Small and mid-sized restaurants lose waiting time to walking. They want a humanoid robot waiter that takes a meal from the kitchen to a chosen table, speaks to the guests, lets them lift the food off, and comes back by itself. The human shape matters: guests should notice it and want to be served by it.

Our company builds special robots to order and sells them through dealers, about 100 of this kind a year. A dealer sets the robot up in a day, may put markings on the floor, and repairs it on site with hand tools. Staff get no training beyond choosing a table.

It works indoors at 5 to 35 °C, among chairs and children, on hard floors that are mopped daily. It is wiped with household cleaner. Guests must see no cables. Overnight it charges from the 24 V, 2 A charger that our dealers already stock.

| Need | Target or limit |
|---|---|
| Height | 1,550 mm |
| Mass without load | 33 kg |
| Load on the tray | 5 kg |
| Tray's flat floor | at least 350 × 220 mm, 900 to 1,150 mm high |
| Passage between chairs | 700 mm wide |
| Turning round | within a 1,200 mm circle |
| Travel speed | 0.7 m/s |
| Person in its path | halts from 1 m away |
| Floor edges | 5 mm |
| Ramps | 1:12, and stands there with the power off |
| Running time | 10 h at a mean 28 W |
| Service | batteries and control electronics reached without lifting the body off |
| Cost to build | €3,500 |

**Design reasoning**

**What a full tray and a ramp ask**

Loaded, the robot weighs about 41 kg, or 400 N. Three cases size it:
- A 1:12 ramp pulls 400/12 = 33 N.
- A 5 mm edge under the front casters takes about 81 N (140 N on them × 0.58 for a 75 mm wheel).
- 5 kg held 309 mm ahead of the shoulders bends the structure with 49 N × 0.309 m = 15 N m.

**Getting about on a restaurant floor**

1. *Two driven wheels on one axle, with four casters.* Turning on the spot keeps the sweep small. The tray's corner lies 501 mm from the turning centre, so the circle is 1,002 mm. A single caster ahead would be cheaper, but the empty robot's centre of mass lies an estimated 27 mm behind the axle, so it would sit back on its tail. The casters stand 272 mm apart in front and 342 mm behind, as far out as they can swivel inside the skirt.

2. *Sprung drive wheels.* At the foot of a ramp, rigid wheels would hang 183 × 170 / 353 / 12 = 7.3 mm clear of the floor. So each motor sits on a milled aluminium carrier that slides on two 10 mm shafts, 9.5 mm down and 8.5 mm up. Four springs of 2.5 N/mm, squeezed by 13 mm, add 130 N to the units' own 40 N. The tyres carry about 170 N.

3. *Drive torque.* A 125 mm wheel on a 150 rpm gearmotor gives 0.98 m/s, a margin over 0.7.

| Case | Needed per wheel | Available |
|---|---|---|
| Ramp, with 8 N of rolling drag | 1.3 N m | 1.5 N m rated |
| 5 mm edge | 2.5 N m | 3 N m peak |
| Standing on the ramp, power off | 1.0 N m | 1.6 N m (0.08 N m brake × 20:1) |

   The 12 mm output shaft runs in two ball bearings inside the gearbox. A keyed aluminium hub carries the wheel.

4. *Magnetic tape and coded cards.* A laser scanner would need no tape, but it and its computer would take a large share of €3,500. Two track sensors and a card reader stand on an acetal plate, 25 mm clear of the steel chassis.

**Carrying a meal at arm's length**

5. *Fixed arms.* Moving shoulders would have to hold 7.6 N m each whenever the tray is full, and guests lift the food off themselves. A bent 20 × 2 mm steel tube in each arm does that at 7,600/464 = 16 MPa, and yields at 235.

6. *A steel mast, not a load-bearing skin.* ABS creeps under a steady load. The 30 × 1.5 mm square mast sees about 10 MPa, and its own bending moves its top about 1.5 mm forward under a full tray. A shoulder bar is welded across its cap plate. The arms plug in with square stubs, which cannot turn under the tray's moment, and two M6 screws hold each.

7. *Batteries behind the axle.* Two 12 V, 14 Ah lead batteries, 8.2 kg together, sit on the chassis against the tray's load. Lithium would save mass, but costs more for the same energy. 10 h × 28 W takes 280 of their 336 Wh.

**A human shape at 100 a year**

8. *Formed shells.* Injection moulds for the body would cost hundreds of euros a robot at this volume. Body, arms, head and tray are vacuum formed instead, in ABS, and the visor in acrylic. Forming needs open shapes, so body and arms part into halves, with nylon strips bonded behind the seams.

9. *Sintered nylon for small curved pieces.* Hands, neck, ears, feet, liners and doors follow the sculpted skin and need no tools.

10. *A body that comes down over the mast.* It stands on six feet at the hem. Their screw holes let it float 2 mm each way, which takes up the scatter of formed parts. Brass inserts carry the clamping, since nylon would relax.

**Seeing, stopping and wiring**

11. Four ultrasonic heads look ahead at knee height and two astern. The drivers can slow the robot at about 1.1 m/s², so on the level it stops from 0.7 m/s in 0.49/2.2 = 0.22 m. Down a 1:12 ramp only 48 + 8 − 33 = 23 N is left, and it takes 41 × 0.49/2/23 = 0.44 m. The stop button has two contacts in series, which cut the motor supply and set the brakes.

12. One controller board on the deck runs everything. Six leads climb the mast in open clips. The motor leads have slack for the springs' travel, and rubber grommets line the deck's cable holes.

**How the pieces are made**

- Chassis (4 mm), caster bridges (3 mm) and battery strap (1.5 mm): laser-cut steel, folded where needed, welded and powder coated together. Tabs in slots locate them.
- Mast, bar and stubs: sawn steel. Arm tubes: one bend each.
- Deck, hatch and its frame: laser-cut aluminium.
- Hubs, spring retainers, pillars, inserts, skids: turned. Motor carriers: sawn and milled.
- Shells and tray: vacuum formed, then routed and drilled. All but the tray, visor and face mask are painted.
- Bought: gearmotors with brakes and encoders, wheels, casters, batteries, touch screen, sensors, speaker, switches and fasteners.

**Order of assembly**

1. Weld the chassis; fit skids, casters, floor sensors, posts and buffers.
2. Drop the wheel units over the posts. Add springs and retainers, and draw each down with its nut.
3. Fit the pillars, then the deck with mast and controller.
4. Bond the body round its screen, speaker and sensors. Lower it over the mast and screw it down from below.
5. Plug the arms into the shoulder bar, then fit the head and the hatch.
6. Slide in the batteries, screw the plate behind them, push their plugs on, and close the doors.
7. Screw the tray to the palms.

For service, the battery door opens the skirt down to the hem. A second door above it reaches controller and breaker, and the hatch in the back reaches the switches and the loom's upper plugs.

**Check against the brief**

| Target | Verdict |
|---|---|
| Height 1,550 mm | met, 1,548 |
| Mass 33 kg | missed: its pieces add up to about 35.7 kg, with 8.2 in batteries. 33 kg asks for a lithium battery well under 5.5 kg (8.2 − 2.7) that suits the dealers' charger; question to the buyer: is that worth its price and the lost counterweight? |
| Load 5 kg | to be tested on the whole arm; its steel tube sees 16 MPa |
| Tray | met, 404 × 244 mm flat, 1,014 mm high |
| Passage 700 mm | met, 601, which leaves 99 for the hem's strip |
| Circle 1,200 mm | met, 1,002, which leaves 198 for the tray's strip |
| Speed 0.7 m/s | met, 0.98 available |
| Halts from 1 m | missed for whatever the knee-high heads overlook, such as a foot or an arm before the tray; for the rest to be tested, braking takes 0.22 m, or 0.44 m down a ramp |
| Edges of 5 mm | to be tested; 81 of 96 N, but it asks a friction of 0.48, which a wet floor may not give; stiffer springs or larger front casters have to be worked out |
| 1:12 ramp | to be tested; at its foot the tyres carry only about 97 N, so the pull of 41 N asks a friction of 0.42, and stiffer springs would help here too. The brakes hold 51 N against 33 |
| 10 h at 28 W | to be tested; it takes 83% of the batteries' rated capacity, and old or cold ones may give less. If they fall short at 5 °C, they must grow, and the mass with them |
| Overnight charge | met, 280 Wh at 24 V and 2 A takes about 6 h, and the slow last part has the rest of the 14 h outside service |
| Service | met, through two doors: the batteries, 196 mm wide together, pass the 200 mm between the door frame's screw bosses, and a hand reaches the controller through one of 106 × 120 mm |
| No cables in sight | missed until the leads to the tray's heads and strip have a hidden way, whose openings at shoulder and palm have to be worked out; all present ones run inside the shells and the skirt |
| Mopped floors, cleaner | to be tested; the base is open toward the floor, so splash covers for motors and plugs have to be worked out |
| €3,500 | not costed; fixed arms, tape, formed shells and bought drives serve it, but a priced parts list must show it |
| Set-up in a day, hand tools, untrained staff, guests' liking | not shown; to be tried with a dealer, staff and guests, once there is software for tables and speech, which isn't in the model yet |

Weak spots, which all bar release until their remedies, of which the model has only the skids at the sides and the tail, are in and tested:
- On its casters alone, a sideways shove of roughly 40 N at the shoulder (350 N × 139/1,139, with the casters swung inward) would tip the empty robot, and a press of 39 N on the screen (350 N × 125/1,132) would tip it backward. A wider skirt would help, but leaves less room between chairs. More mass would help too, but would miss its target by more. So four acetal skids under the chassis's rim catch the tilt, 260 mm out at the sides and 256 mm back at the tail. They hang 11 mm over the floor, since a ramp's crest takes 7.3 mm of that at the sides, and its foot 8.5 mm at the tail ((264 − 162)/12). With the centre of mass an estimated 350 mm high, the lean before they touch takes back 32 mm at the sides and 41 mm at the tail. That leaves about 70 N for the shove (350 × 228/1,139) and 55 N for the press (350 × 178/1,132), which is still little, and a firm press can still lift the front casters. Skids further out or a lower centre of mass must be worked out, then shove and press tested.
- A shove of about 52 N from behind (400 N × 149/1,139) can tip the loaded robot. Only two tongues of the chassis, 15 mm wide, reach ahead of the front casters, so a skid at the nose and what carries it have to be worked out.
- There is no bumper, and the heads look out at knee height only, while the tray reaches well ahead of them. Heads must be added under the tray and low in the skirt, and a soft contact strip on the tray's front and the hem must open the stop circuit, with the tray's leads hidden in the arms. The place of the low heads needs a trial, as they must not take a ramp for a person. After a touch the robot still rolls 0.2 m on the level (41 × 0.49/2/51) and 0.39 m down a 1:12 ramp, where 51 + 8 − 33 = 26 N is left, further than a strip gives way, so its blow must be measured.
- Formed walls vary, and the thinnest spots may be 0.6 of the mean: 1.9 mm in the body, 1.5 mm in arms and head. The first shells must be measured and pressed there, and formed from thicker sheet if they give.

design.py (build123d, millimetres) builds the pieces and their assembly, and ends with product, the parts list, where each made piece names the folder of its shop programs. Part 1 of 3:

FILE: design.py
"""Humanoid waiter robot: a sprung two-wheel base under a formed body, with fixed arms that hold one tray."""

import math
from functools import cache

from build123d import *


# The robot faces -y; its left is +x. Front and back of the body part at y = 0.
FIT = 0.1  # bond line between a shell and what is glued to it
LINER_FIT = 0.18  # bond line of the long strips behind the seams
SEAM = {-1: -FIT, 1: FIT / 2}  # where two bonded halves end, on each side of their parting
BASE = (Align.CENTER, Align.CENTER, Align.MIN)
TOP = (Align.CENTER, Align.CENTER, Align.MAX)
CLEAR = {3: 3.4, 4: 4.5, 5: 5.5, 6: 6.6}  # ISO 273 clearance holes
PITCH = {3: 0.5, 4: 0.7, 5: 0.8, 6: 1.0}

# Body. Rows: height, half width, depth in front, depth behind, fullness in front and behind (2 is an ellipse)
BODY_ROWS = (
    (10, 298, 272, 298, 2.0, 2.3),
    (60, 295, 274, 302, 2.0, 2.3),
    (120, 259, 247, 268, 2.0, 2.3),
    (190, 211, 199, 215, 2.0, 2.3),
    (270, 165, 141, 158, 2.0, 2.3),
    (350, 140, 104, 122, 2.1, 2.3),
    (420, 140, 97, 111, 2.2, 2.3),
    (490, 153, 104, 115, 2.3, 2.3),
    (570, 169, 116, 131, 2.3, 2.3),
    (660, 181, 120, 149, 2.3, 2.3),
    (740, 174, 109, 147, 2.3, 2.3),
    (810, 150, 91, 124, 2.3, 2.3),
    (875, 127, 74, 100, 2.3, 2.5),
    (935, 116, 74, 88, 2.3, 2.7),
    (1000, 123, 86, 87, 2.4, 2.7),
    (1070, 136, 100, 90, 2.7, 2.7),
    (1135, 141, 98, 91, 2.9, 2.8),
    (1182, 141, 86, 84, 2.9, 2.8),
    (1208, 135, 75, 73, 2.8, 2.7),
    (1222, 116, 66, 64, 2.6, 2.6),
    (1227, 88, 59, 58, 2.4, 2.4),
    (1230, 64, 53, 53, 2.1, 2.1),
    (1236, 51, 49, 49, 2.0, 2.0),
    (1246, 47, 47, 47, 2.0, 2.0),
    (1258, 47, 47, 47, 2.0, 2.0),
    (1272, 47, 47, 47, 2.0, 2.0),
)
BODY_WALL = 3.1  # sheet of 4.5, formed over a raised tool: the inside holds its size, and this is the mean wall
HEM_Z, NECK_Z, NECK_D = 30, 1258, 94
# The skirt's flanks stand proud of its front and back aprons: their edge seen from the side (y, z), and their step at hem and knee
FLANK_EDGE = ((246, 14), (243, 60), (226, 115), (190, 168), (130, 228), (78, 275), (50, 335), (43, 410), (48, 485), (55, 535), (54, 560), (36, 577), (0, 584))
FLANK_STEP, FLANK_SLOPE = (2.4, 1.4), 24
SCREEN_AT, SCREEN_TILT = (0, -113, 1132), 7  # middle of the pad's face
SCREEN_BEZEL, PICTURE = (212, 138, 5), (156, 87)
PAD_W, PAD_H, PAD_R, PAD_EDGE, PAD_ROOT, PAD_DEPTH, PAD_DRAFT = 230, 156, 14, 8, 4, 95, 4
WINDOW_W, WINDOW_H, ROUTED_R = 192, 122, 4  # panel cut-out of a 7 inch touch panel
BACK_Y, BACK_Z, BACK_RAMP, BACK_BLEND = 75, 920, 30, 14  # the flat for the hatch
HATCH_Z, HATCH_W, HATCH_H, HATCH_T, HATCH_RIM = 1050, 136, 236, 2, 14
HATCH_SCREWS = [(x, z) for x in (-61, 61) for z in (-96, 0, 96)]
# Doors in the back of the skirt: height of the middle, height, width below and above, screws (x, z)
SKIRT_DOOR = (255, 130, 176, 144, ((75, -55), (62, 55)))  # over controller, fuse and breaker
BATTERY_DOOR = (87, 150, 232, 232, ((110, -29), (110, 55)))  # open at the hem; its frame passes 17 over the batteries' plugs
DOOR_R, DOOR_GAP, DOOR_LAND, DOOR_LIP, DOOR_FRAME_T, DOOR_SEAT = 12, 0.6, 8, 12, 3, (0.6, 3.6)
# Strips behind the body's seams, from row to row
STRIPS = {"Hem": (0.45, 4.1), "Knee": (4.12, 8), "Hip": (8.25, 11.6), "Waist": (11.62, 15.7), "Shoulder": (16.6, 20.9)}
STRIP_W, STRIP_T, STRIP_LEAD = 30, 2, (3, 1)
SPEAKER_Z, SPEAKER_HOLE = 876, 4
SPEAKER_HOLES = [(0, 0), (45, 0), (-45, 0), (0, 24), (0, -24), (26, 15), (-26, 15), (26, -15), (-26, -15)]
SONAR_Z, SONAR_HOLE, SONAR_FACE = 484, 19, 24
SONAR_X = {-1: (-126, -51, 51, 126), 1: (-51, 51)}  # in front and behind
NECK_SCREW_Z = 1245
CHARGE_X, CHARGE_Z, CHARGE_HOLE = -145, 135, 8.2
DOME_AT, DOME_TILT, DOME_D, DOME_RISE, COLLAR_D = (274, -12, 121), 20, 54, 10, 58

# Head: an egg that parts on a slanted plane through chin and ears. Its own y runs up that plane, its z through the brow
HEAD_AT, HEAD_TILT = (0, -5, 1391), 49
HEAD_HALF_W, HEAD_CHIN, HEAD_CROWN = 121, 139, 167
VISOR_DEPTH, VISOR_LEAN, SKULL_DEPTH, SKULL_LEAN, HEAD_WALL = 159, -25, 125, 26, 2.5
EAR_Y, EAR_Z, EAR_D, EAR_STEP_D, EAR_X = 4, 1388, 98, 82, (104, 121, 126, 131)
EAR_RING_D, EAR_RING_H, EAR_LENS_D, EAR_LENS_RISE = 68, 6, 58, 5
EAR_FLOOR, EAR_INSERT_X, EAR_SCREW_PITCH, EAR_RING_BORE, EAR_LEDGE, EAR_BARB = 123.5, 117.5, 17.5, 52, 1.5, 0.6
EAR_SEAT = 0.35  # room for the scatter of the shells' walls, which the ear's screws take up
HEAD_LAP, HEAD_LINER_GAP, HEAD_LUG_W = 15, 1, 14  # the liners behind the head's seam
NECK_SPIGOT, NECK_FLARE, NECK_POSTS, NECK_POST_D, NECK_POST_Z, NECK_BORE = 24, 5, ((-24, -8), (24, -8)), 10, 1300, 14
FACE_Y, FACE_Z, FACE_POSTS = -98, 1390, [(x, z) for x in (-22, 22) for z in (-24, 45)]
FACE_OUTLINE = ((-66, 53), (-78, 36), (-78, 0), (-46, -54), (46, -54), (78, 0), (78, 36), (66, 53))
MASK_GAP, MASK_WALL, MASK_WINDOW, MASK_WINDOW_R = 0.2, 1.7, ((-82, 44), (-82, 0), (-56, -56), (56, -56), (82, 0), (82, 44)), 16
EYE_X, EYE_Z, EYE_STEP, MOUTH_Z, MOUTH_STEP = 38, 32, (6.3, 6), -44, (6.5, 2.7)

# Arm: it parts on its own upright plane, which toes in. Rungs: front point (x, y), back point (x, y), depth to each side, fullness
ARM_X, ARM_TOE, ARM_WALL, HAND_WALL = 177, 9, 2.5, 2
ARM_RUNGS = (
    (-18, 1205, -6, 1205, 4, 2.2),
    (-34, 1201, 10, 1201, 13, 2.2),
    (-51, 1186, 29, 1186, 24, 2.3),
    (-59, 1150, 42, 1150, 31, 2.5),
    (-52, 1095, 42, 1095, 32, 2.3),
    (-40, 1035, 40, 1035, 31, 2.1),
    (-33, 982, 39, 975, 30, 2.0),
    (-33, 945, 38, 920, 29, 2.0),
    (-37, 930, 30, 876, 30, 2.0),
    (-45, 923, 6, 851, 31, 2.0),
    (-58, 923, -36, 846, 31, 2.0),
    (-103, 934, -90, 863, 29, 2.0),
    (-165, 957, -160, 901, 26, 2.0),
    (-220, 984, -220, 939, 22, 2.0),
    (-236, 992, -236, 950, 21, 2.0),
)
WRIST_X = -220
LINER_W, LINER_T, LINER_SPLIT, WRIST_SPIGOT = 20, 1.6, 902, (38.4, 36, 10)  # behind the arm's seams; the spigot's root, tip and length
CUFF_RELIEF, CUFF_RUNGS = 0.4, (7, 10)  # inside the cuff
CUFF_STEP, CUFF_DRAFT, CUFF_EDGES = 0.5, 4, (((-33, 940), (38, 905)), ((-62, 923), (-58, 850)))
ELBOW_SCREW_Z, ELBOW_SCREW_TURN = 929, 60
ELBOW_BLOCK_Z = ELBOW_SCREW_Z - 1.5
SHOULDER_X, SHOULDER_Z, SHOULDER_SEAT = 3, 1139, 35  # the shoulder screw's axis, and the guard's seat on it
GUARD_T, GUARD_EDGE = 2.6, ((-40, 1190), (-43, 1150), (2, 1090), (44, 1140), (60, 1185))
GUARD_RIB, GUARD_RIB_EDGE = 0.8, ((-37, 1220), (-37, 1193), (-23, 1173), (-3, 1176), (17, 1173), (17, 1220))
RING_D, RING_H, CAP_D, CAP_RISE = 42, 4, 28, 7
# Hand. Rows: place along the arm, underside, top, half width, fullness
HAND_ROWS = ((-220, 939, 984, 22, 2.0), (-250, 956, 1001, 25, 2.1), (-280, 966, 1013, 33, 2.4), (-310, 972, 1016, 39, 2.8), (-335, 982, 1015, 40, 3.0), (-348, 991, 1012, 38, 3.0))
FINGERS = ((-27, 44), (-9, 54), (9, 58), (27, 52))  # across, length
FINGER_R, THUMB, PALM_SCREWS = (8.5, 6), ((-268, 992, 20), (-322, 1002, 52)), (-306, -332)

TRAY_Y, TRAY_Z, TRAY_W, TRAY_D, TRAY_R, TRAY_H, TRAY_RIM, TRAY_SLOPE, TRAY_WALL = -309, 1010, 448, 288, 42, 17, 8, 35, 4
TRAY_SINK = 9  # ISO 10642 M4
CARTON, CARTON_TURN = (272, 184, 72), -4

# Fittings inside the shells
INSERT_D, INSERT_L, PILOT = 5, 8, 2.3  # the hole of a slim M4 heat-set insert, whose knurl melts into the wall; pilot of a 2.9 tapping screw
LEAD_IN, TAP_DEPTH, TAP_ROOM, SOCKET_H = 0.5, 13, 4, 6
NOTCH_X, NOTCH_D, NOTCH_DEPTH = 149, 40, 15  # the body may stand 5 ahead of or behind the arm supports
DOME_SPIGOT, COLLAR_H, CAP_SPIGOT, RING_FLOOR, EAR_RING_EDGE = 48, 36, 22, 1.5, 3
SPACER_X, SPACER_Y, SPACER_SIZE, SPACER_GAP, SPACER_PLAY = (125, 168), -8, (33, 40), 1, (0.6, 4)
GUARD_BOSS, GUARD_GAP, ARM_WINDOW, ARM_WINDOW_X, ELBOW_BLOCK = 14, 0.5, (34, 26), -7, (30, 16)
SPEAKER_Y, SPEAKER_CONE, SPEAKER_FRAME, SPEAKER_SCREWS = -53, (100, 58), (116, 68), [(50, 26), (-50, 26), (50, -26), (-50, -26)]

# Chassis
# All four casters stay down to 2 m/s2 of starting with an empty tray (1.5 while they stand turned round), to 1.8 m/s2 of braking with 5 kg, and on a slope of 8 degrees.
# The drives give 1.1 m/s2 and the brakes 1.4
CHASSIS_Z, CHASSIS_T, CHASSIS_R, CHASSIS_Y, CHASSIS_TAIL, CHASSIS_CORNER = 21, 4, 282, 17, 276, 4
CHASSIS_TOP = CHASSIS_Z + CHASSIS_T
TAB_R, TAB_TURN, TAB_BOSS, TAB_REACH, TAB_W, TAB_H, TAB_WALL, TAB_LEDGE = 258, {-1: 26, 1: 14}, 16, 70, 44, 29, 3, (1, 2)  # the ledge: set back from the skin, thick
TAB_HOLE, TAB_WASHER, DOOR_FOOT = 9, (15, 5.3, 2), (114, 258)  # the body's screws float by 2 each way, under thick DIN 7349 washers
TAB_FLANGE, TAB_SHANK, TAB_BOSS_H = 2, (10, 12), 18  # the insert's flange spans the hole at any float, so the screw clamps metal only
TRIM_T, TRIM_LEG, TRIM_WRAP = 3, (5, 1.5), 9  # rubber angle on the rim: its leg under the plate, and how far it runs round the corners
WASHER = (15, 5.3, 1.2)  # DIN 9021 M5, at the hubs
SKIDS = [(side * x, y) for x, y in ((260, 30), (85, 256)) for side in (1, -1)]  # at the sides and the tail
SKID_D, SKID_CLEAR, SKID_WELL = 20, 11, (7, 5.5)  # over the floor: a 1:12 ramp takes 7.3 at the sides and 8.5 at the tail
CASTER_AT, CASTER_HOLE = {-1: (136, -173), 1: (171, 180)}, 118  # as far out as they swivel inside the skirt
CASTER_H, CASTER_PLATE, CASTER_PITCH, CASTER_TRAIL, CASTER_WHEEL = 92, 60, 46, 18, (75, 22)  # loaded, an edge of 3 takes 60 N and one of 5 takes 81, of the drives' 96; the tyres carry 169
CASTER_SHEET, CASTER_RACE = 2.5, 9
CASTERS = [(side * x, y) for x, y in CASTER_AT.values() for side in (1, -1)]
BRIDGE_SPAN, BRIDGE_W, BRIDGE_SEAT, BRIDGE_T, BRIDGE_TAB, BRIDGE_TURN, SLOT_PLAY = 126, 40, 80, 3, 20, 45, 0.3
SENSOR_T, TRACK_Y, TRACK_SIZE, TRACK_PITCH, READER_Y, READER_SIZE, READER_PITCH = 4, (-238, 66), (96, 22, 18), 70, -184, (56, 44, 16), 36
SENSOR_CLEAR, SENSOR_BAY = 25, ((54, -136), (54, -196), (118, -260))
SENSOR_SCREWS = [(side * x, y) for x, y in ((66, -160), (84, TRACK_Y[1])) for side in (1, -1)]
BATTERY, BATTERY_Y, TERMINAL = (151, 98, 95), 165, (-62, 32)  # 12 V 14 Ah sealed lead, each size within 1; both lie behind the axle, against the tray's load
BATTERY_X = BATTERY[1] / 2 + FIT
BLADE, RECEPTACLE, RECEPTACLE_NOSE = (6.3, 0.8), (17, 5, 11), 5  # DIN 46244 blade; its insulated flag receptacle, and how far that reaches past the blade's middle
PLUG_W, PLUG_WALL, PLUG_PLAY, PLUG_APRON, PLUG_GRIP = 76, 2, 1, 9, (6, 3)  # the apron is longer than a blade
LINK_FUSE, LINK_FUSE_Y = (36, 14, 12), 160
STRAP_Y, STRAP_T, STRAP_W, STRAP_LIP = 140, 1.5, 60, (110, 50)
LINTEL_T, LINTEL_W, LINTEL_NOSE = 8, 26, (6, 3)  # under the strap's roof, which so lies 5 over the blades
CUSHION, CUSHION_SIZE, SIDE_PAD, SIDE_PAD_SIZE = (12, 9), (104, 36), (4, 3), (36, 16)  # foam: free and squeezed
STRAP_X, STRAP_H = BATTERY_X + BATTERY[1] / 2 + SIDE_PAD[1], BATTERY[2] + SIDE_PAD[1] + LINTEL_T
STRAP_FRONT, BATTERY_REAR = BATTERY_Y - BATTERY[0] / 2 - CUSHION[1], BATTERY_Y + BATTERY[0] / 2 + SIDE_PAD[1]
PLATE_T, PLATE_W, PLATE_H, PLATE_FOOT, PLATE_PAD = 3, 130, 36, 28, (42, 24)  # the angle behind the batteries
PLATE_SCREWS = [(side * 45, BATTERY_REAR + 19) for side in (1, -1)]
WELD_NUT, WELD_NUT_HOLE = (10, 4, 0.7), 7  # DIN 929 M5: across, high, pilot

# Wheel units, with x along the axle
WHEEL_D, WHEEL_W, WHEEL_X, WHEEL_WEB, WHEEL_PCD = 125, 32, 190, 8, 38
TREAD_GROOVES, TREAD_GROOVE = 24, (2, 2, 13)  # on each shoulder: deep, wide, long
WHEEL_DRAW = 22  # a wheel is drawn so far off its hub, and then drops through the chassis
AXLE_Y, AXLE_Z = 10, WHEEL_D / 2  # between the centres of mass with an empty and a full tray
MOTOR_X, MOTOR_SIZE, MOTOR_PITCH, MOTOR_PILOT, SHAFT_OFFSET = 160, 60, 49.5, 24, 10  # 60 mm frame, four M5 on a circle of 70; its shaft lies below the middle
MOTOR_Z = AXLE_Z + SHAFT_OFFSET
GEARBOX_L, MOTOR_L, BRAKE_L, BRAKE_D, ENCODER_L, SHAFT_D, SHAFT_L, SHAFT_SHOULDER = 40, 80, 16, 50, 20, 12, 32, 10
SHAFT_COLLAR, OUTPUT_GEAR, BEARING, BEARING_AT, MOTOR_LEAD = 15, 34, (28, 8), (3, 29), 105  # two 6001 bearings
KEY, KEY_L, KEYWAY = 4, 16, 7.8  # DIN 6885
HUB_FLANGE, HUB_T, HUB_BOSS, HUB_L = 50, 8, 22, 22.5
CARRIER_W, CARRIER_T, CARRIER_WEB, CARRIER_SLOT = 124, 20, 6, 62
POST_X, POST_Y, POST_D, BUSH_D, BUSH_L, BUFFER = 156, 48, 10, 12, 15, (18, 8)
POSTS = [(side * POST_X, AXLE_Y + way * POST_Y) for side in (1, -1) for way in (-1, 1)]
DROP, RISE = MOTOR_Z - MOTOR_SIZE / 2 - CHASSIS_TOP - BUFFER[1], 8.5  # foot and crest of a 1:12 ramp take 7.4 each
SPRING_WIRE, SPRING_D, SPRING_FREE, SPRING_COILS = 1.6, 18, 46, 6  # 2.5 N/mm: 33 N each, and 9 at full drop, so they let go as the robot rocks
SPRING_SEAT = (SPRING_D + 0.4, 1.5)
RETAINER_D, RETAINER_HEAD, RETAINER_ROOF, RETAINER_SLEEVE, RETAINER_WELL = 22, 16, 9, 14, (16, 5.5)  # the well takes an 8 mm socket
STUD_L, STUD_DEPTH = 35, 11  # the retainer's nut is fully on its stud before the spring bears

# Deck, mast, arm supports and electric parts
DECK_Z, DECK_T, DECK_SIZE, DECK_R = 150, 5, (344, 296), 70
DECK_TOP = DECK_Z + DECK_T
SPRING_Z = MOTOR_Z + MOTOR_SIZE / 2 - SPRING_SEAT[1]
SPRING_L, POST_L, RETAINER_L = DECK_Z - RETAINER_HEAD - SPRING_Z, DECK_Z - RETAINER_ROOF - CHASSIS_TOP, DECK_Z - SPRING_Z - RISE
PILLAR_D, PILLARS = 14, [(x, y) for x in (122, -122) for y in (-96, 108)]
GROMMETS, GROMMET_HOLE, GROMMET_BORE = [(105, 18), (-105, 18)], 28, 22
BREAKER_AT, BREAKER_HOLE, BREAKER, BREAKER_BLADE = (-114, 72), 12.2, (15, 28, 30), 8
BOARD_Y, BOARD_SIZE, BOARD_T, BOARD_POST, BOARD_HOLE = 97, (180, 88), 1.6, 16, 3.2
BOARD_SCREWS = [(x, y) for x in (-85, 0, 85) for y in (-39, 39)]
PLUGS = {  # the controller's sockets, on the board; only leads that may change places have the same plug
    "battery": (-72, -36), "main switch": (-57, -34), "stop": (-37, -36), "face": (-25, -36), "speaker": (-14, -36),
    "sonar 1": (14, -36), "sonar 2": (30, -36), "sonar 3": (46, -36), "sonar 4": (62, -36), "screen": (82, -20), "front track": (82, 2), "reader": (82, 20),
    "charger": (-83, -20), "right motor": (-72, 36), "left motor": (-32, 36), "right encoder": (-16, 36), "left encoder": (18, 36), "rear track": (68, 36),
    "right brake": (-58, 36), "left brake": (-46, 36), "release": (44, -22), "sonar 5": (36, 36), "sonar 6": (52, 36),
}
FACE_PLUG = (0, 8)
STANDOFF_D, FACE_POST, BRACKET_T, BRACKET_W, BRACKET_END, BRACKET_WINDOW, BRACKET_GROMMET = 4.2, 10, 2, 64, (8, 1444), 26, 10
MAST, MAST_WALL, FOOT, FOOT_T, FOOT_PITCH, MAST_CAP = 30, 1.5, 90, 5, 66, (56, 36, 4)
LOOM_X, CLIP_BORE, CLIP_GAP, CLIP_Z, NECK_PLUG, NECK_PLUG_Z = 28, 22, 3, (300, 560, 800), (10, 12, 30), 1060
BAR, BAR_WALL, BAR_L, BAR_BOLTS = 25, 2, 180, (22, 46)
MAST_L = SHOULDER_Z - BAR / 2 - MAST_CAP[2] - DECK_TOP - FOOT_T
STUB, STUB_START, STUB_END = 20, 8, 22  # from the robot's middle to a mitre outside the arm's own plane
STUB_EASE, STUB_LEAD = 2, 1.5  # chamfers: along the bar's round corners, and at the end
TUBE_D, TUBE_WALL, TUBE_BEND, TUBE_CORNER, FOREARM_RISE, FOREARM_L, SOCKET_L = 20, 2, 40, 858, 25, 312, 34
YOKE_T, YOKE_W, YOKE_SCREW, SCREEN_BODY, SCREEN_PLUG = 1.5, 40, 40, (190, 120, 30), (45, -42)
YOKE_X, YOKE_PAD = WINDOW_W / 2 + 4, (4, 3.2)  # rubber foot: free and squeezed
YOKE_FOOT = BODY_WALL + YOKE_PAD[1]
JACK_SAG, NECK_SCREW_LIFT = 0.3, 0.15  # room for a flat face on a curved shell
NECK_INSERT_DEPTH = 4
SONAR_L, SONAR_LIFT, SPEAKER_L, SWITCH_L, VENT_Z = 20, 0.15, 32, 38, 78
HATCH_FRAME_T, SWITCH_HOLE, SWITCH_Z = 6, 22.3, (-72, -8, 32)  # stop button, main switch and release button, in 22 mm panel holes, IEC 60947-5-1

HATCH_PLANE = Plane((0, BACK_Y, HATCH_Z), x_dir=(-1, 0, 0), z_dir=(0, 1, 0))
SPEAKER_PLANE = Plane((0, SPEAKER_Y, SPEAKER_Z), x_dir=(-1, 0, 0), z_dir=(0, 1, 0))
FACE_PLANE = Plane((0, FACE_Y, FACE_Z), x_dir=(1, 0, 0), z_dir=(0, -1, 0))
FOREARM = Vector(-1, 0, 0).rotate(Axis.Z, -FOREARM_RISE)
TUBE_END = Plane(Vector(0, TUBE_CORNER) + FOREARM * FOREARM_L, x_dir=(0, 0, 1), z_dir=FOREARM)


def tab_place(side, way):
    return Rot(0, 0, 90 - side * 90 + side * way * TAB_TURN[way]) * Pos(TAB_R, 0)


def body_feet():
    """Where the body stands on the chassis: four tabs, and the feet of the battery door's frame."""
    return [*[Pos(tab_place(side, way).position) for way in (-1, 1) for side in (1, -1)], *[Pos(side * DOOR_FOOT[0], DOOR_FOOT[1]) for side in (1, -1)]]


def bridge_places():
    """A bridge's own y points out of the chassis."""
    return [Pos(side * x, y) * Rot(0, 0, side * (way * BRIDGE_TURN - 90)) for way, (x, y) in CASTER_AT.items() for side in (1, -1)]


# ---------------------------------------------------------------- sculpted forms

def fair(rows):
    """The natural cubic spline through the rows, as a function of the row's number."""
    gaps = [math.dist(a[:4], b[:4]) for a, b in zip(rows, rows[1:])]
    bends = [[0.0] * len(rows[0]) for _ in rows]
    for _ in range(30):
        for k, (g, h) in enumerate(zip(gaps, gaps[1:]), 1):
            bends[k] = [(6 * ((c - b) / h - (b - a) / g) - g * p - h * q) / (2 * (g + h)) for a, b, c, p, q in zip(*rows[k - 1:k + 2], bends[k - 1], bends[k + 1])]

    def row(s):
        k = min(max(int(s), 0), len(gaps) - 1)
        t, u = s - k, k + 1 - s
        return [u * a + t * b + gaps[k] ** 2 / 6 * ((u ** 3 - u) * p + (t ** 3 - t) * q) for a, b, p, q in zip(rows[k], rows[k + 1], bends[k], bends[k + 1])]
    return row


def oval(turn, fullness):
    """A point of the unit superellipse."""
    c, s = math.cos(turn), math.sin(turn)
    r = (abs(c) ** fullness + abs(s) ** fullness) ** (-1 / fullness)
    return c * r, s * r


def lofted(spot, stations, wall, around=24, bent=False):
    """The solid through the sections spot(station, turn), which run anticlockwise; wall(station) moves its face inward. A bent one has two seams, which keep it from twisting."""
    wires = []
    for s in stations:
        turns = [math.tau * (k / around + 0.25) for k in range(around)]
        points = [spot(s, t) - (spot(s, t + 1e-4) - spot(s, t - 1e-4)).cross(spot(s + 1e-3, t) - spot(s - 1e-3, t)).normalized() * wall(s) for t in turns]
        if s in (stations[0], stations[-1]):  # the ends are flat
            across = (spot(s, 0) - spot(s, math.pi)).cross(spot(s, math.pi / 2) - spot(s, -math.pi / 2)).normalized()
            middle = sum(points, Vector()) / around
            points = [p - across * (p - middle).dot(across) for p in points]
        if bent:
            ring, half = points * 2, around // 2
            way = lambda k: (ring[k + 1] - ring[k - 1]) * (2 / 3) - (ring[k + 2] - ring[k - 2]) / 12
            wires.append(Wire([Edge.make_spline(ring[k:k + half + 1], [way(k) / pace, way(k + half) / pace], parameters=[pace * i for i in range(half + 1)], scale=False) for k, pace in ((0, 1), (half, 2))]))
        else:
            wires.append(Wire([Edge.make_spline(points, periodic=True, parameters=list(range(around + 1)))]))
    return Solid.make_loft(wires)


def halved(count):
    return [k / 2 for k in range(2 * count - 1)]


body_row, arm_rung, hand_row = fair(BODY_ROWS), fair(ARM_RUNGS), fair(HAND_ROWS)


def body_spot(s, turn):
    z, half, front, back, full_front, full_back = body_row(s)
    depth, full = (back, full_back) if math.sin(turn) > 0 else (front, full_front)
    full += (min(full_front, full_back) - full) * max(0, 1 - 2 * abs(math.sin(turn)))  # both halves curve alike at the seam, so that it lies on the widest line
    u, v = oval(turn, full)
    return Vector(half * u, depth * v, z)


def seam_spot(s, y):
    """The skin beside the left seam, as tightly curved as the tighter half."""
    z, half, front, back, *fullness = body_row(s)
    full = min(fullness)
    return Vector(half * (1 - (abs(y) / min(front, back)) ** full) ** (1 / full), y, z)


def flank_step(s):
    low, high = FLANK_STEP
    return max(high, low - (low - high) * s / 6)


def head_spot(latitude, turn):
    rise, size = math.sin(math.radians(latitude)), math.cos(math.radians(latitude))
    depth, lean = (VISOR_DEPTH, VISOR_LEAN) if latitude > 0 else (SKULL_DEPTH, SKULL_LEAN)
    length = HEAD_CROWN if math.sin(turn) > 0 else HEAD_CHIN
    return Vector(HEAD_HALF_W * size * math.cos(turn), lean * rise ** 2 + length * size * math.sin(turn), depth * rise)


def arm_spot(s, turn):
    x0, y0, x1, y1, depth, full = arm_rung(s)
    u, v = oval(turn, full)
    return Vector((x0 + x1 + (x1 - x0) * u) / 2, (y0 + y1 + (y1 - y0) * u) / 2, depth * v)


def hand_spot(s, turn):
    x, low, high, half, full = hand_row(s)
    u, v = oval(turn, full)
    return Vector(x, (low + high + (high - low) * v) / 2, half * u)


SCREEN_PLANE = Plane(SCREEN_AT, x_dir=(1, 0, 0), z_dir=Vector(0, -1, 0).rotate(Axis.X, -SCREEN_TILT))
HEAD = Location(HEAD_AT, (HEAD_TILT, 0, 0))


def arm_place(side):
    """Where the left (1) or right (-1) arm's own axes lie: x back, y up, z to the robot's left."""
    return Location(Plane((side * ARM_X, 0, 0), x_dir=Vector(0, 1, 0).rotate(Axis.Z, -side * ARM_TOE), z_dir=Vector(1, 0, 0).rotate(Axis.Z, -side * ARM_TOE)))


@cache
def trunk(wall):
    return lofted(body_spot, halved(len(BODY_ROWS)), lambda s: wall, 32)


@cache
def flanks(wall):
    """The skirt with the step of its flanks all round."""
    return lofted(body_spot, halved(10), lambda s: wall - flank_step(s), 32)


@cache
def flank_edge():
    """Planes on the left flank's edge, from the front hem to the rear: z is the skin's normal, y points into the flank."""
    row = fair([*[(-y, z) for y, z in FLANK_EDGE[:-1]], *FLANK_EDGE[::-1]])
    planes = []
    for s in halved(2 * len(FLANK_EDGE) - 1):
        here, on = (on_skin(trunk(0), (400, *row(s + step)), (-1, 0, 0)) for step in (0, 0.02))
        planes.append(Plane(here.origin, x_dir=here.origin - on.origin, z_dir=here.z_dir))
    return planes


def flank_field(wall):
    """What lies within the left flank's edge; its bevel rises from the apron."""
    slope = math.radians(FLANK_SLOPE)
    foot, top = ([plane.from_local_coords((0, run, run * math.tan(slope) - wall / math.cos(slope))) for plane in flank_edge()] for run in (-5, 9))
    rims = ([Vector(1, p.Y, p.Z) for p in foot], foot, top, [Vector(400, p.Y, p.Z) for p in top])
    return Solid.make_loft([Wire([Edge.make_spline(rim, parameters=list(range(len(rim)))), Edge.make_line(rim[-1], rim[0])]) for rim in rims], ruled=True)


@cache
def body_form(wall):
    """The body as one solid, wall inside its face."""
    with BuildPart() as raised:
        add(flank_field(wall))
        mirror(about=Plane.YZ)
        add(flanks(wall), mode=Mode.INTERSECT)
    with BuildPart() as pad:  # its face tilts, but its walls are drafted about the tool's level pull
        for depth in (0, PAD_DEPTH):
            grown = depth * math.tan(math.radians(PAD_DRAFT)) - wall
            with BuildSketch(SCREEN_PLANE.offset(-wall - depth)):
                with Locations((0, (wall + depth) * math.tan(math.radians(SCREEN_TILT)))):
                    RectangleRounded(PAD_W + 2 * grown, PAD_H + 2 * grown, PAD_R + grown)
        loft(ruled=True)
        fillet(pad.faces().sort_by(Axis.Y)[0].edges(), PAD_EDGE - wall)
    with BuildPart() as form:
        add(trunk(wall))
        add(pad.part)
        fillet(form.edges(Select.NEW), PAD_ROOT + wall)
        with BuildSketch(Plane.YZ):  # the flat for the hatch
            y, z, run = BACK_Y - wall, BACK_Z - wall * math.tan(math.radians(BACK_RAMP / 2)), 100
            Polygon((y, z), (y + run, z - run / math.tan(math.radians(BACK_RAMP))), (y + run, NECK_Z), (y, NECK_Z), align=None)
            fillet(vertices().group_by(Axis.X)[0].sort_by(Axis.Y)[0], BACK_BLEND + wall)
        extrude(amount=200, both=True, mode=Mode.SUBTRACT)
        fillet(form.edges(Select.NEW), BACK_BLEND - wall)
        add(raised.part)
    return form.part


@cache
def head_form(wall):
    return lofted(head_spot, [-88.5, -82, *range(-75, 76, 10), 82, 88.5], lambda s: wall)


@cache
def limb(wall):
    return lofted(arm_spot, halved(len(ARM_RUNGS)), lambda s: wall, bent=True)


@cache
def arm_hollow():
    """The room inside the arm, which widens a little under the cuff."""
    first, last = CUFF_RUNGS
    return lofted(arm_spot, halved(len(ARM_RUNGS)), lambda s: ARM_WALL - CUFF_RELIEF * (first < s <= last), bent=True)


@cache
def arm_form():
    """The arm as one solid, with the raised cuff at its elbow."""
    with BuildPart() as cuff:
        add(limb(-CUFF_STEP))
        for (a, b), way in zip(CUFF_EDGES, (1, -1)):
            along = (Vector(b) - Vector(a)).normalized()
            across = Vector(way * along.Y, -way * along.X)
            for lean in (1, -1):
                split(bisect_by=Plane(a, z_dir=across + (0, 0, lean * math.tan(math.radians(CUFF_DRAFT)))))
    with BuildPart() as form:
        add(limb(0))
        add(cuff.part)
    return form.part


def on_skin(form, start, way):
    """The plane in which a ray first meets a form; its z points outward."""
    point, normal = min(form.find_intersection_points(Axis(start, way)), key=lambda hit: (hit[0] - Vector(start)).dot(Vector(way)))
    return Plane(point, x_dir=Vector(0, 0, 1).cross(normal), z_dir=normal)


# ---------------------------------------------------------------- body

@cache
def sonar_seats(way):
    return [on_skin(trunk(0), (x, way * 400, SONAR_Z), (0, -way, 0)) for x in SONAR_X[way]]


@cache
def speaker_hole_seats():
    return [Plane(on_skin(trunk(0), (x, -400, SPEAKER_Z + z), (0, 1, 0)).origin, z_dir=(0, -1, 0)) for x, z in SPEAKER_HOLES]


@cache
def neck_screw_seat(way):
    return on_skin(trunk(0), (0, way * 400, NECK_SCREW_Z), (0, -way, 0))


@cache
def charge_seat():
    return on_skin(trunk(0), (CHARGE_X, 400, CHARGE_Z), (0, -1, 0))


def door_plane(door):
    return Plane((0, 0, door[0]), x_dir=(-1, 0, 0), z_dir=(0, 1, 0))


@cache
def door_seats(door):
    middle, *_, screws = door
    return [on_skin(trunk(0), (side * x, 400, middle + z), (0, -1, 0)) for x, z in screws for side in (1, -1)]


def door_outline(door, grown=0):
    """An opening in the skirt, seen from behind."""
    high, below, above = (size / 2 for size in door[1:4])
    with BuildSketch() as outline:
        Polygon((-below, -high), (below, -high), (above, high), (-above, high), align=None)
        if grown:
            offset(amount=grown, kind=Kind.INTERSECTION)
        fillet(vertices(), max(DOOR_R + grown, DOOR_R / 2))
    return outline.sketch


def pierce(seats, d):
    """Holes through one wall of a shell."""
    with Locations(*seats):
        Cylinder(d / 2, 16, mode=Mode.SUBTRACT)


def body_half(way):  # two formed halves, with a seam down each side
    with BuildPart() as half:
        with Locations((0, way * 200 + SEAM[way], HEM_Z)):
            Box(800, 400, NECK_Z - FIT - HEM_Z, align=BASE)
        add(body_form(0), mode=Mode.INTERSECT)
        add(body_form(BODY_WALL), mode=Mode.SUBTRACT)
        with Locations(*[(side * NOTCH_X, 0, SHOULDER_Z) for side in (1, -1)]):  # for the arm supports
            Cylinder(NOTCH_D / 2, 2 * NOTCH_DEPTH, rotation=(90, 0, 0), mode=Mode.SUBTRACT)
        pierce([neck_screw_seat(way)], CLEAR[4])
        pierce(sonar_seats(way), SONAR_HOLE)
    return half.part


def make_body_front():
    with BuildPart() as part:
        add(body_half(-1))
        with BuildSketch(SCREEN_PLANE):
            RectangleRounded(WINDOW_W, WINDOW_H, ROUTED_R)
        extrude(amount=2 * BODY_WALL, both=True, mode=Mode.SUBTRACT)
        pierce(speaker_hole_seats(), SPEAKER_HOLE)
    return part.part


def make_body_back():
    with BuildPart() as part:
        add(body_half(1))
        with BuildSketch(HATCH_PLANE):
            RectangleRounded(HATCH_W - 2 * HATCH_RIM, HATCH_H - 2 * HATCH_RIM, 2 * ROUTED_R)
            with Locations(*HATCH_SCREWS):
                Circle(CLEAR[4] / 2)
        extrude(amount=2 * BODY_WALL, both=True, mode=Mode.SUBTRACT)
        for door in (SKIRT_DOOR, BATTERY_DOOR):
            with BuildSketch(door_plane(door)):
                add(door_outline(door))
            extrude(amount=400, mode=Mode.SUBTRACT)
        pierce([charge_seat()], CHARGE_HOLE)
    return part.part


def seam_strip(first, last, sections=12):
    """Bonded half into the front; the back slides over its lead-in and is bonded to the other half. Turned round, it serves the right seam."""
    edge, (run, drop) = STRIP_W / 2, STRIP_LEAD
    with BuildPart() as part:
        for s in [first + (last - first) * k / sections for k in range(sections + 1)]:
            along = lambda y: seam_spot(s + 1e-3, y) - seam_spot(s - 1e-3, y)
            plane = Plane(seam_spot(s, 0), x_dir=(0, 1, 0), z_dir=along(0))
            wall = BODY_WALL + LINER_FIT - flank_step(s) * (seam_spot(s, 0).Z < FLANK_EDGE[-1][1])

            def under(y, depth):
                outward = (seam_spot(s, y + 1e-3) - seam_spot(s, y - 1e-3)).cross(along(y)).normalized()
                return tuple(plane.to_local_coords(seam_spot(s, y) - outward * (wall + depth)))[:2]

            with BuildSketch(plane):
                with BuildLine():
                    land = Spline([under((edge - run) * k / 2, 0) for k in range(-2, 3)])
                    back = Spline([under(edge * k / 2, STRIP_T) for k in range(-2, 3)])
                    Polyline(land @ 0, under(-edge, drop), back @ 0)
                    Polyline(land @ 1, under(edge, drop), back @ 1)
                make_face()
        loft()
    return part.part


def make_hem_strip():
    return seam_strip(*STRIPS["Hem"])


def make_knee_strip():
    return seam_strip(*STRIPS["Knee"])


def make_hip_strip():
    return seam_strip(*STRIPS["Hip"])


def make_waist_strip():
    return seam_strip(*STRIPS["Waist"])


def make_shoulder_strip():
    return seam_strip(*STRIPS["Shoulder"])


def door_leaf(door):
    """Lies flush in the skirt, on four flat pads."""
    with BuildPart() as part:
        with BuildSketch(door_plane(door)):
            add(door_outline(door, -DOOR_GAP))
        extrude(amount=400)
        split(bisect_by=Plane.XY.offset(HEM_Z))
        add(trunk(0), mode=Mode.INTERSECT)
        add(trunk(BODY_WALL - 0.3), mode=Mode.SUBTRACT)
        with Locations(*[seat.offset(-DOOR_SEAT[1]) for seat in door_seats(door)]):
            Cylinder(5, 2, align=BASE)
        with Locations(*[seat.offset(-DOOR_SEAT[0]) for seat in door_seats(door)]):
            Cylinder(4.2, 3, align=BASE, mode=Mode.SUBTRACT)
        pierce(door_seats(door), CLEAR[4])
    return part.part


def make_skirt_door():
    return door_leaf(SKIRT_DOOR)


def make_battery_door():
    return door_leaf(BATTERY_DOOR)


def door_surround(door):
    """Bonded inside the skirt, round an opening."""
    with BuildPart() as part:
        with BuildSketch(door_plane(door)):
            add(door_outline(door, DOOR_LAND))
            add(door_outline(door, -DOOR_LIP), mode=Mode.SUBTRACT)
        extrude(amount=400)
        split(bisect_by=Plane.XY.offset(HEM_Z + 1))
        add(trunk(BODY_WALL + FIT), mode=Mode.INTERSECT)
        add(trunk(BODY_WALL + FIT + DOOR_FRAME_T), mode=Mode.SUBTRACT)
        with Locations(*[seat.offset(-DOOR_SEAT[1]) for seat in door_seats(door)]):
            Cylinder(5.5, INSERT_L + 5, align=TOP)
            Cylinder(6, 3, align=BASE, mode=Mode.SUBTRACT)
            Cylinder(INSERT_D / 2, INSERT_L + 3, align=TOP, mode=Mode.SUBTRACT)
    return part.part


def make_door_frame():
    return door_surround(SKIRT_DOOR)


def foot_boss(*places):
    """Bosses that stand on the flanges of their inserts."""
    with Locations(*[place * Pos(0, 0, CHASSIS_TOP + TAB_FLANGE) for place in places]):
        Cylinder(TAB_BOSS / 2, TAB_BOSS_H, align=BASE)
        Cylinder(TAB_SHANK[0] / 2 + FIT, TAB_SHANK[1] + 2, align=BASE, mode=Mode.SUBTRACT)


def make_tab_insert():
    """Bonded into a foot of the body. Its flange bears on the chassis, so the screw's preload passes through no nylon."""
    with BuildPart() as part:
        Cylinder(TAB_BOSS / 2, TAB_FLANGE, align=BASE)
        Cylinder(TAB_SHANK[0] / 2, TAB_FLANGE + TAB_SHANK[1], align=BASE)
        chamfer([part.edges().sort_by(Axis.Z)[k] for k in (0, -1)], LEAD_IN)
        Hole(2.5)
    return part.part


def make_battery_frame():
    """Its feet hold the hem on each side of the battery door."""
    feet = body_feet()[4:]
    with BuildPart() as part:
        with Locations(*[foot * Pos(0, 0, HEM_Z + 2) for foot in feet]):
            Box(TAB_BOSS / 2, TAB_REACH, TAB_SHANK[0], align=(Align.CENTER, Align.MIN, Align.MIN))
        add(trunk(BODY_WALL + 1), mode=Mode.INTERSECT)
        add(door_surround(BATTERY_DOOR))
        foot_boss(*feet)
    return part.part


def skirt_tab(side, way):
    """A ribbed foot that stands on the chassis. It is bonded inside the skirt, between marks that the tool leaves there, with its ledge against the hem."""
    floor = Plane(tab_place(side, way)).offset(HEM_Z - FIT - TAB_LEDGE[1])
    with BuildSketch() as outline:
        with Locations((-TAB_BOSS / 2 - 1, 0)):
            Rectangle(TAB_REACH, TAB_W, align=(Align.MIN, Align.CENTER))
    with BuildPart() as part:
        extrude(floor * outline.sketch, amount=TAB_H)
        add(flanks(BODY_WALL + FIT), mode=Mode.INTERSECT)
        with BuildPart(mode=Mode.SUBTRACT):
            with BuildSketch(floor.offset(TAB_WALL)):
                Rectangle(2 * TAB_REACH, 2 * TAB_W)
                Rectangle(2 * TAB_REACH, TAB_WALL, align=(Align.MIN, Align.CENTER), mode=Mode.SUBTRACT)
            extrude(amount=TAB_H)
            add(flanks(BODY_WALL + TAB_WALL), mode=Mode.INTERSECT)
        with BuildPart():
            extrude(floor * outline.sketch, amount=TAB_LEDGE[1])
            add(flanks(TAB_LEDGE[0]), mode=Mode.INTERSECT)
        foot_boss(tab_place(side, way))
    return part.part


def make_front_left_tab():
    return skirt_tab(1, -1)


def make_front_right_tab():
    return skirt_tab(-1, -1)


def make_rear_left_tab():
    return skirt_tab(1, 1)


def make_rear_right_tab():
    return skirt_tab(-1, 1)


def dome_plane(side):
    return Plane((side * DOME_AT[0], *DOME_AT[1:]), x_dir=(0, side, 0), z_dir=Vector(side, 0, 0).rotate(Axis.Y, -side * DOME_TILT))


def dome_collar(side):
    """The collar under a skirt dome, bonded across the body's seam."""
    with BuildPart() as part:
        seat = dome_plane(side)
        with BuildSketch(Plane(seat.origin, x_dir=seat.x_dir, z_dir=-seat.y_dir)):
            with BuildLine():
                flare = ThreePointArc((COLLAR_D / 2, 0), (COLLAR_D / 2 + 2, -COLLAR_H / 2), (COLLAR_D / 2 + 9, -COLLAR_H))
                Polyline(flare @ 1, (DOME_SPIGOT / 2 + FIT, -COLLAR_H), (DOME_SPIGOT / 2 + FIT, -0.6), (DOME_SPIGOT / 2 + FIT + 0.6, 0), flare @ 0)
            make_face()
        revolve(axis=Axis(seat.origin, seat.z_dir))
        add(flanks(-FIT), mode=Mode.SUBTRACT)
    return part.part


def make_left_dome_collar():
    return dome_collar(1)


def make_right_dome_collar():
    return dome_collar(-1)


def make_skirt_dome():
    with BuildPart() as part:
        with BuildSketch(Plane.XZ):
            with BuildLine():
                crown = EllipticalCenterArc((0, 0), DOME_D / 2, DOME_RISE, start_angle=0, arc_size=90)
                hollow = EllipticalCenterArc((0, 0), DOME_SPIGOT / 2 - 2, DOME_RISE - 2, start_angle=0, arc_size=90)
                Line(crown @ 1, hollow @ 1)
                Polyline(crown @ 0, (DOME_SPIGOT / 2, 0), (DOME_SPIGOT / 2, -2.5), (DOME_SPIGOT / 2 - 0.5, -3), (DOME_SPIGOT / 2 - 2, -3), hollow @ 0)
            make_face()
        revolve(axis=Axis.Z)
    return part.part


def shoulder_spacer(side):
    """Fills the gap between body and arm, and steadies the body on the arm support. It is bonded where it lies once the arm is screwed in, so nothing is forced."""
    with BuildPart() as part:
        with BuildSketch(Plane.YZ.offset(side * SPACER_X[0])):
            with Locations((SPACER_Y, SHOULDER_Z + 6)):
                Ellipse(*SPACER_SIZE)
            with Locations((0, SHOULDER_Z)):
                Rectangle(*[STUB + play for play in SPACER_PLAY], mode=Mode.SUBTRACT)
        extrude(amount=side * (SPACER_X[1] - SPACER_X[0]))
        add(trunk(-FIT), mode=Mode.SUBTRACT)
        add(arm_place(side) * limb(-SPACER_GAP), mode=Mode.SUBTRACT)
    return part.part


def make_left_shoulder_spacer():
    return shoulder_spacer(1)


def make_right_shoulder_spacer():
    return shoulder_spacer(-1)


def make_speaker_ring():
    """Bonded behind the holes in the belly."""
    with BuildPart() as part:
        with BuildSketch(SPEAKER_PLANE):
            Ellipse(SPEAKER_CONE[0] / 2 + 3, SPEAKER_CONE[1] / 2 + 3)
            with Locations(*SPEAKER_SCREWS):
                Circle(5)
            Rectangle(*[2 * v for v in SPEAKER_SCREWS[0]])
            Ellipse(SPEAKER_CONE[0] / 2, SPEAKER_CONE[1] / 2, mode=Mode.SUBTRACT)
        extrude(amount=-40)
        add(trunk(BODY_WALL + FIT), mode=Mode.INTERSECT)
        with Locations(SPEAKER_PLANE), Locations(*SPEAKER_SCREWS):
            Cylinder(PILOT / 2, 8.5, align=TOP, mode=Mode.SUBTRACT)
    return part.part


# ---------------------------------------------------------------- head

def head_half(keep, outside=0, wall=HEAD_WALL, rim=FIT):
    with BuildPart() as half:
        add(head_form(outside))
        add(head_form(outside + wall), mode=Mode.SUBTRACT)
        split(bisect_by=Plane.XY.offset(rim if keep == Keep.TOP else -rim), keep=keep)
    return half.part


def ear_plane(side):
    return Plane((side * EAR_X[3], EAR_Y, EAR_Z), x_dir=(0, side, 0), z_dir=(side, 0, 0))


def ear_screws(side):
    """On the ear's face: the screw through the head shell, and the one through the visor."""
    return [Pos(Plane(HEAD).z_dir * step) * ear_plane(side).location for step in (0, EAR_SCREW_PITCH)]


def ear_holes(k):
    """(place, diameter) of the holes for the kth screw of each ear, in the head's own axes."""
    return [(HEAD.inverse() * ear_screws(side)[k] * Rot(180, 0, 0), CLEAR[4]) for side in (1, -1)]


def drilled(shell, holes):
    with BuildPart() as part:
        add(shell)
        for place, d in holes:
            with Locations(place):
                Cylinder(d / 2, 40, align=BASE, mode=Mode.SUBTRACT)
    return part.part


def make_visor():
    return drilled(head_half(Keep.TOP), ear_holes(1))


def mask_window():
    with BuildSketch() as window:
        Polygon(*MASK_WINDOW, align=None)
        fillet(vertices(), MASK_WINDOW_R)
    return window.sketch


def make_face_mask():
    """Lines the tinted visor, so that only the face shows through it. The faces that nest are both formed against their tools."""
    with BuildPart() as part:
        add(head_half(Keep.TOP, HEAD_WALL + MASK_GAP, MASK_WALL, HEAD_LAP + 1))
        with BuildSketch(Plane(HEAD.inverse() * FACE_PLANE.location).offset(-20)):
            add(mask_window())
        extrude(amount=100, mode=Mode.SUBTRACT)
    return part.part


def skull_holes():
    """(place, diameter) of the holes for the neck's posts, the lead and the ears' screws, in the head's own axes."""
    holes = [*[(at, NECK_POST_D + 0.6) for at in NECK_POSTS], ((0, NECK_POSTS[0][1]), NECK_BORE)]
    return [*[(HEAD.inverse() * Pos(*at, NECK_Z), d) for at, d in holes], *ear_holes(0)]


def make_head_shell():
    return drilled(head_half(Keep.BOTTOM), skull_holes())


def head_liner(side):
    """Bonded into the head shell's rim from chin to crown; the visor slides over its other half, and is screwed to its lug under the ear."""
    seats = [HEAD.inverse() * place for place in ear_screws(side)]
    lug = EAR_INSERT_X - INSERT_L - 4
    with BuildPart() as part:
        with Locations((side * (100 + HEAD_LINER_GAP), 0)):
            Box(200, 400, 2 * HEAD_LAP)
        with BuildPart(mode=Mode.SUBTRACT):
            add(head_form(HEAD_WALL + LINER_FIT + LINER_T))
            with Locations((side * (lug + 10), seats[0].position.Y)):
                Box(20, HEAD_LUG_W, 4 * HEAD_LAP, mode=Mode.SUBTRACT)
        add(head_form(HEAD_WALL + LINER_FIT), mode=Mode.INTERSECT)
        with Locations(*seats):
            Cylinder(INSERT_D / 2, EAR_X[3] - lug - 2, align=TOP, mode=Mode.SUBTRACT)
    return part.part


def make_left_head_liner():
    return head_liner(1)


def make_right_head_liner():
    return head_liner(-1)

def make_neck():  # a piece of its own, with a seam round the neck
    """A cup that is bonded under the head; its spigot sits in the body's neck, and its posts carry the face bracket."""
    spigot, top = NECK_D / 2 - BODY_WALL - 0.4, NECK_Z + 45
    with BuildPart() as part:
        with BuildSketch(Plane.XZ):
            with BuildLine():
                flare = TangentArc((NECK_D / 2, NECK_Z), (NECK_D / 2 + NECK_FLARE, top), tangent=(0, 1))
                low = NECK_Z - NECK_SPIGOT
                Polyline(flare @ 1, (0, top), (0, low), (spigot - 1, low), (spigot, low + 1), (spigot, NECK_Z), flare @ 0)
            make_face()
        revolve(axis=Axis.Z)
        with BuildPart(mode=Mode.SUBTRACT):  # hollow from below
            with Locations((0, 0, low)):
                Cylinder(spigot - 2.5, top - low, align=BASE)
            with Locations((0, spigot, low), (0, -spigot, low)):
                Box(10, 24, 2 * (top - low), mode=Mode.SUBTRACT)
            add(HEAD * head_form(-HEAD_WALL), mode=Mode.SUBTRACT)
        add(HEAD * head_form(-FIT), mode=Mode.SUBTRACT)
        with Locations(*[(*at, NECK_POST_Z) for at in NECK_POSTS]):
            Cylinder(NECK_POST_D / 2, NECK_POST_Z - NECK_Z - 4, align=TOP)
            Cylinder(PILOT / 2, 10, align=TOP, mode=Mode.SUBTRACT)
        with Locations((0, NECK_POSTS[0][1], NECK_Z)):
            Cylinder(NECK_BORE / 2, 60, mode=Mode.SUBTRACT)
        with Locations(*[neck_screw_seat(way).offset(-NECK_INSERT_DEPTH) for way in (1, -1)]):
            Cylinder(INSERT_D / 2, 2 * INSERT_L + 4, mode=Mode.SUBTRACT)
    return part.part


def ear_boss(side):
    """Lies across the seam; its two screws clamp head shell and visor to the liner."""
    root, rim, step, face, floor = (side * x for x in (*EAR_X, EAR_FLOOR))
    big, small, bore = EAR_D / 2, EAR_STEP_D / 2, EAR_LENS_D / 2 + 2 + FIT
    with BuildPart() as part:
        with BuildSketch(Plane((0, EAR_Y, EAR_Z))):
            with BuildLine():
                Polyline((root, big + 1), (rim, big - 1), (step, small + 2), (face, small - 1), (face, bore), (floor, bore), (floor, CLEAR[4] / 2), (root, CLEAR[4] / 2),
                         (root, bore + 3), (step - side * 2, bore + 3), (step - side * 2, small + 1), (rim - side * 2, big - 4), (root, big - 3), close=True)
            make_face()
        revolve(axis=Axis((0, EAR_Y, EAR_Z), (1, 0, 0)))
        add(HEAD * head_form(-EAR_SEAT), mode=Mode.SUBTRACT)
        with Locations(ear_screws(side)[1]):
            Cylinder(CLEAR[4] / 2, 40, align=TOP, mode=Mode.SUBTRACT)
        r, foot = EAR_RING_BORE / 2 - FIT, EAR_FLOOR - EAR_X[3]
        for turn in (0, 120, 240):  # three fingers catch the ring's ledge, and let go when it is prised off
            with BuildSketch(Plane(ear_plane(side).location * Rot(0, 0, turn) * Plane.XZ.location)):
                Polygon((r - 1, foot), (r, foot), (r, 0), (r + FIT + EAR_BARB, 0.6), (r - 0.2, 1.8), (r - 1, 1.8), align=None)
            revolve(axis=Axis((0, EAR_Y, EAR_Z), (side, 0, 0)), revolution_arc=20)
    return part.part


def make_left_ear():
    return ear_boss(1)


def make_right_ear():
    return ear_boss(-1)


def make_ear_ring():
    with BuildPart() as part:
        with BuildSketch(Plane.XZ):
            seat, outer, bore = EAR_LENS_D / 2, EAR_RING_D / 2, EAR_RING_BORE / 2
            Polygon((bore, -4), (seat + 2, -4), (seat + 2, 0), (outer, 0), (outer, EAR_RING_H), (seat, EAR_RING_H), (seat, 2), (bore + EAR_LEDGE, 2), (bore + EAR_LEDGE, 0), (bore, 0), align=None)
        revolve(axis=Axis.Z)
        fillet(part.edges().filter_by(GeomType.CIRCLE).group_by(Axis.Z)[-1].sort_by(SortBy.RADIUS)[-1], EAR_RING_EDGE)
        chamfer(part.edges().filter_by(GeomType.CIRCLE).group_by(Axis.Z)[0].sort_by(SortBy.RADIUS)[-1], 0.5)
    return part.part


def make_ear_lens():
    with BuildPart() as part:
        with BuildSketch(Plane.XZ):
            with BuildLine():
                r, edge = EAR_LENS_D / 2 - FIT, EAR_RING_H - 2
                crown = TangentArc((0, edge + EAR_LENS_RISE), (r, edge), tangent=(1, 0))
                Polyline(crown @ 1, (r, 0), (0, 0), crown @ 0)
            make_face()
        revolve(axis=Axis.Z)
    return part.part


# ---------------------------------------------------------------- arms

def shoulder_seat(side):
    """The guard's seat for the ring, in the arm's own axes."""
    return Plane((SHOULDER_X, SHOULDER_Z, side * SHOULDER_SEAT), z_dir=(0, 0, side))


@cache
def elbow_seat(side):
    way = Vector(0, 0, side).rotate(Axis.Y, -side * ELBOW_SCREW_TURN)
    return on_skin(limb(-CUFF_STEP), Vector(0, ELBOW_SCREW_Z, 0) + way * 100, -way)


@cache
def arm_shell():
    with BuildPart() as shell:
        with Locations((WRIST_X + FIT, SHOULDER_Z, 0)):
            Box(400, 800, 200, align=(Align.MIN, Align.CENTER, Align.CENTER))
        add(arm_form(), mode=Mode.INTERSECT)
        add(arm_hollow(), mode=Mode.SUBTRACT)
    return shell.part


def arm_half(side, outer):  # two formed halves, bonded round the steel support, with a seam
    with BuildPart() as part:
        add(arm_shell())
        split(bisect_by=Plane((0, 0, 0), z_dir=(0, 0, side if outer else -side)).offset(abs(SEAM[-1 if outer else 1])))
        if outer:
            pierce([elbow_seat(side)], CLEAR[3])
            pierce([shoulder_seat(side).offset(-5)], GUARD_BOSS + 1)
        else:
            with BuildSketch(Plane.XY):  # for the arm support
                with Locations((ARM_WINDOW_X, SHOULDER_Z)):
                    RectangleRounded(*ARM_WINDOW, ROUTED_R)
            extrude(amount=50, both=True, mode=Mode.SUBTRACT)
    return part.part


def make_left_arm_outer():
    return arm_half(1, True)


def make_left_arm_inner():
    return arm_half(1, False)


def make_right_arm_outer():
    return arm_half(-1, True)


def make_right_arm_inner():
    return arm_half(-1, False)


@cache
def arm_liners():
    """Three strips that lie behind the arm's seam and line up its halves: on top of the forearm, under it, and over the shoulder."""
    with BuildPart() as part:
        with Locations((WRIST_X + WRIST_SPIGOT[2] + 4, SHOULDER_Z, 0)):
            Box(400, 800, LINER_W, align=(Align.MIN, Align.CENTER, Align.CENTER))
        with Locations((0, LINER_SPLIT, 0)):
            Box(100, 1, LINER_W, align=(Align.MIN, Align.CENTER, Align.CENTER), mode=Mode.SUBTRACT)
        with Locations((0, ELBOW_BLOCK_Z, 0)):  # in the crook, the elbow block backs the seam
            Box(ELBOW_BLOCK[0] + 2, ELBOW_BLOCK[1] + 2, LINER_W, align=(Align.MAX, Align.CENTER, Align.CENTER), mode=Mode.SUBTRACT)
        add(limb(ARM_WALL + LINER_FIT), mode=Mode.INTERSECT)
        add(limb(ARM_WALL + LINER_FIT + LINER_T), mode=Mode.SUBTRACT)
    return part.solids().sort_by(SortBy.VOLUME)


def make_arm_liner():
    return arm_liners()[2]


def make_elbow_liner():
    return arm_liners()[1]


def make_forearm_liner():
    return arm_liners()[0]


def shoulder_guard(side):
    """The raised shield on the shoulder, with a broad rib over its top; its boss bears on the end of the arm support."""
    seat = shoulder_seat(side)
    with BuildPart() as part:
        with BuildSketch(Plane.XY.offset(side * GUARD_GAP)):
            Polygon(*GUARD_EDGE, (GUARD_EDGE[-1][0], NECK_Z), (GUARD_EDGE[0][0], NECK_Z), align=None)
        extrude(amount=60, dir=(0, 0, side))
        add(limb(-GUARD_T), mode=Mode.INTERSECT)
        with BuildPart():
            with BuildSketch(Plane.XY.offset(side * GUARD_GAP)):
                Polygon(*GUARD_RIB_EDGE, align=None)
            extrude(amount=60, dir=(0, 0, side))
            add(limb(-GUARD_T - GUARD_RIB), mode=Mode.INTERSECT)
        with Locations(seat):
            Cylinder(RING_D / 2 + 1, 18, align=TOP)
        add(limb(-FIT), mode=Mode.SUBTRACT)
        with Locations(seat):
            Cylinder(GUARD_BOSS / 2, SHOULDER_SEAT - STUB_END, align=TOP)
            Cylinder(CLEAR[5] / 2, 60, mode=Mode.SUBTRACT)
    return part.part


def make_left_shoulder_guard():
    return shoulder_guard(1)


def make_right_shoulder_guard():
    return shoulder_guard(-1)


def make_shoulder_ring():
    with BuildPart() as part:
        Cylinder(RING_D / 2, RING_H, align=BASE)
        fillet(part.edges().sort_by(Axis.Z)[-1], 2)
        with Locations((0, 0, RING_FLOOR)):  # the cap's seat
            Cylinder(CAP_SPIGOT / 2 + FIT, RING_H, align=BASE, mode=Mode.SUBTRACT)
        Hole(CLEAR[5] / 2)
    return part.part


def make_shoulder_cap():
    with BuildPart() as part:
        with BuildSketch(Plane.XZ):
            with BuildLine():
                crown = EllipticalCenterArc((0, 0), CAP_D / 2, CAP_RISE, start_angle=0, arc_size=90)
                hollow = EllipticalCenterArc((0, 0), CAP_SPIGOT / 2 - 1.5, CAP_RISE - 2, start_angle=0, arc_size=90)
                Line(crown @ 1, hollow @ 1)
                deep = RING_FLOOR - RING_H + 0.3
                Polyline(crown @ 0, (CAP_SPIGOT / 2, 0), (CAP_SPIGOT / 2, deep + 0.4), (CAP_SPIGOT / 2 - 0.4, deep), (CAP_SPIGOT / 2 - 1.5, deep), hollow @ 0)
            make_face()
        revolve(axis=Axis.Z)
    return part.part


def make_elbow_block():
    """Centres the arm's shells on their support and takes the elbow screw."""
    with BuildPart() as part:
        with Locations((0, ELBOW_BLOCK_Z, 0)):
            Box(2 * ELBOW_BLOCK[0], ELBOW_BLOCK[1], 100)
        add(limb(ARM_WALL + FIT), mode=Mode.INTERSECT)
        with BuildPart():  # pads under the screw, on both sides so that one block serves both arms
            with Locations(elbow_seat(1), elbow_seat(-1)):
                Cylinder(4, 6, align=TOP)
            add(limb(ARM_WALL - CUFF_RELIEF + FIT), mode=Mode.INTERSECT)
        with BuildSketch(Plane.XZ.offset(-ELBOW_SCREW_Z)):
            SlotCenterPoint((20, 0), (0, 0), TUBE_D + 2 * FIT)
        extrude(amount=20, both=True, mode=Mode.SUBTRACT)
        with Locations(elbow_seat(1), elbow_seat(-1)):
            Cylinder(PILOT / 2, 24, mode=Mode.SUBTRACT)
    return part.part


def finger(root, tip):
    root, tip = Vector(root), Vector(tip)
    with Locations(Plane(root, z_dir=tip - root)):
        Cone(*FINGER_R, (tip - root).length, align=BASE)
    with Locations(Plane(tip, z_dir=tip - root)):
        Sphere(FINGER_R[1])
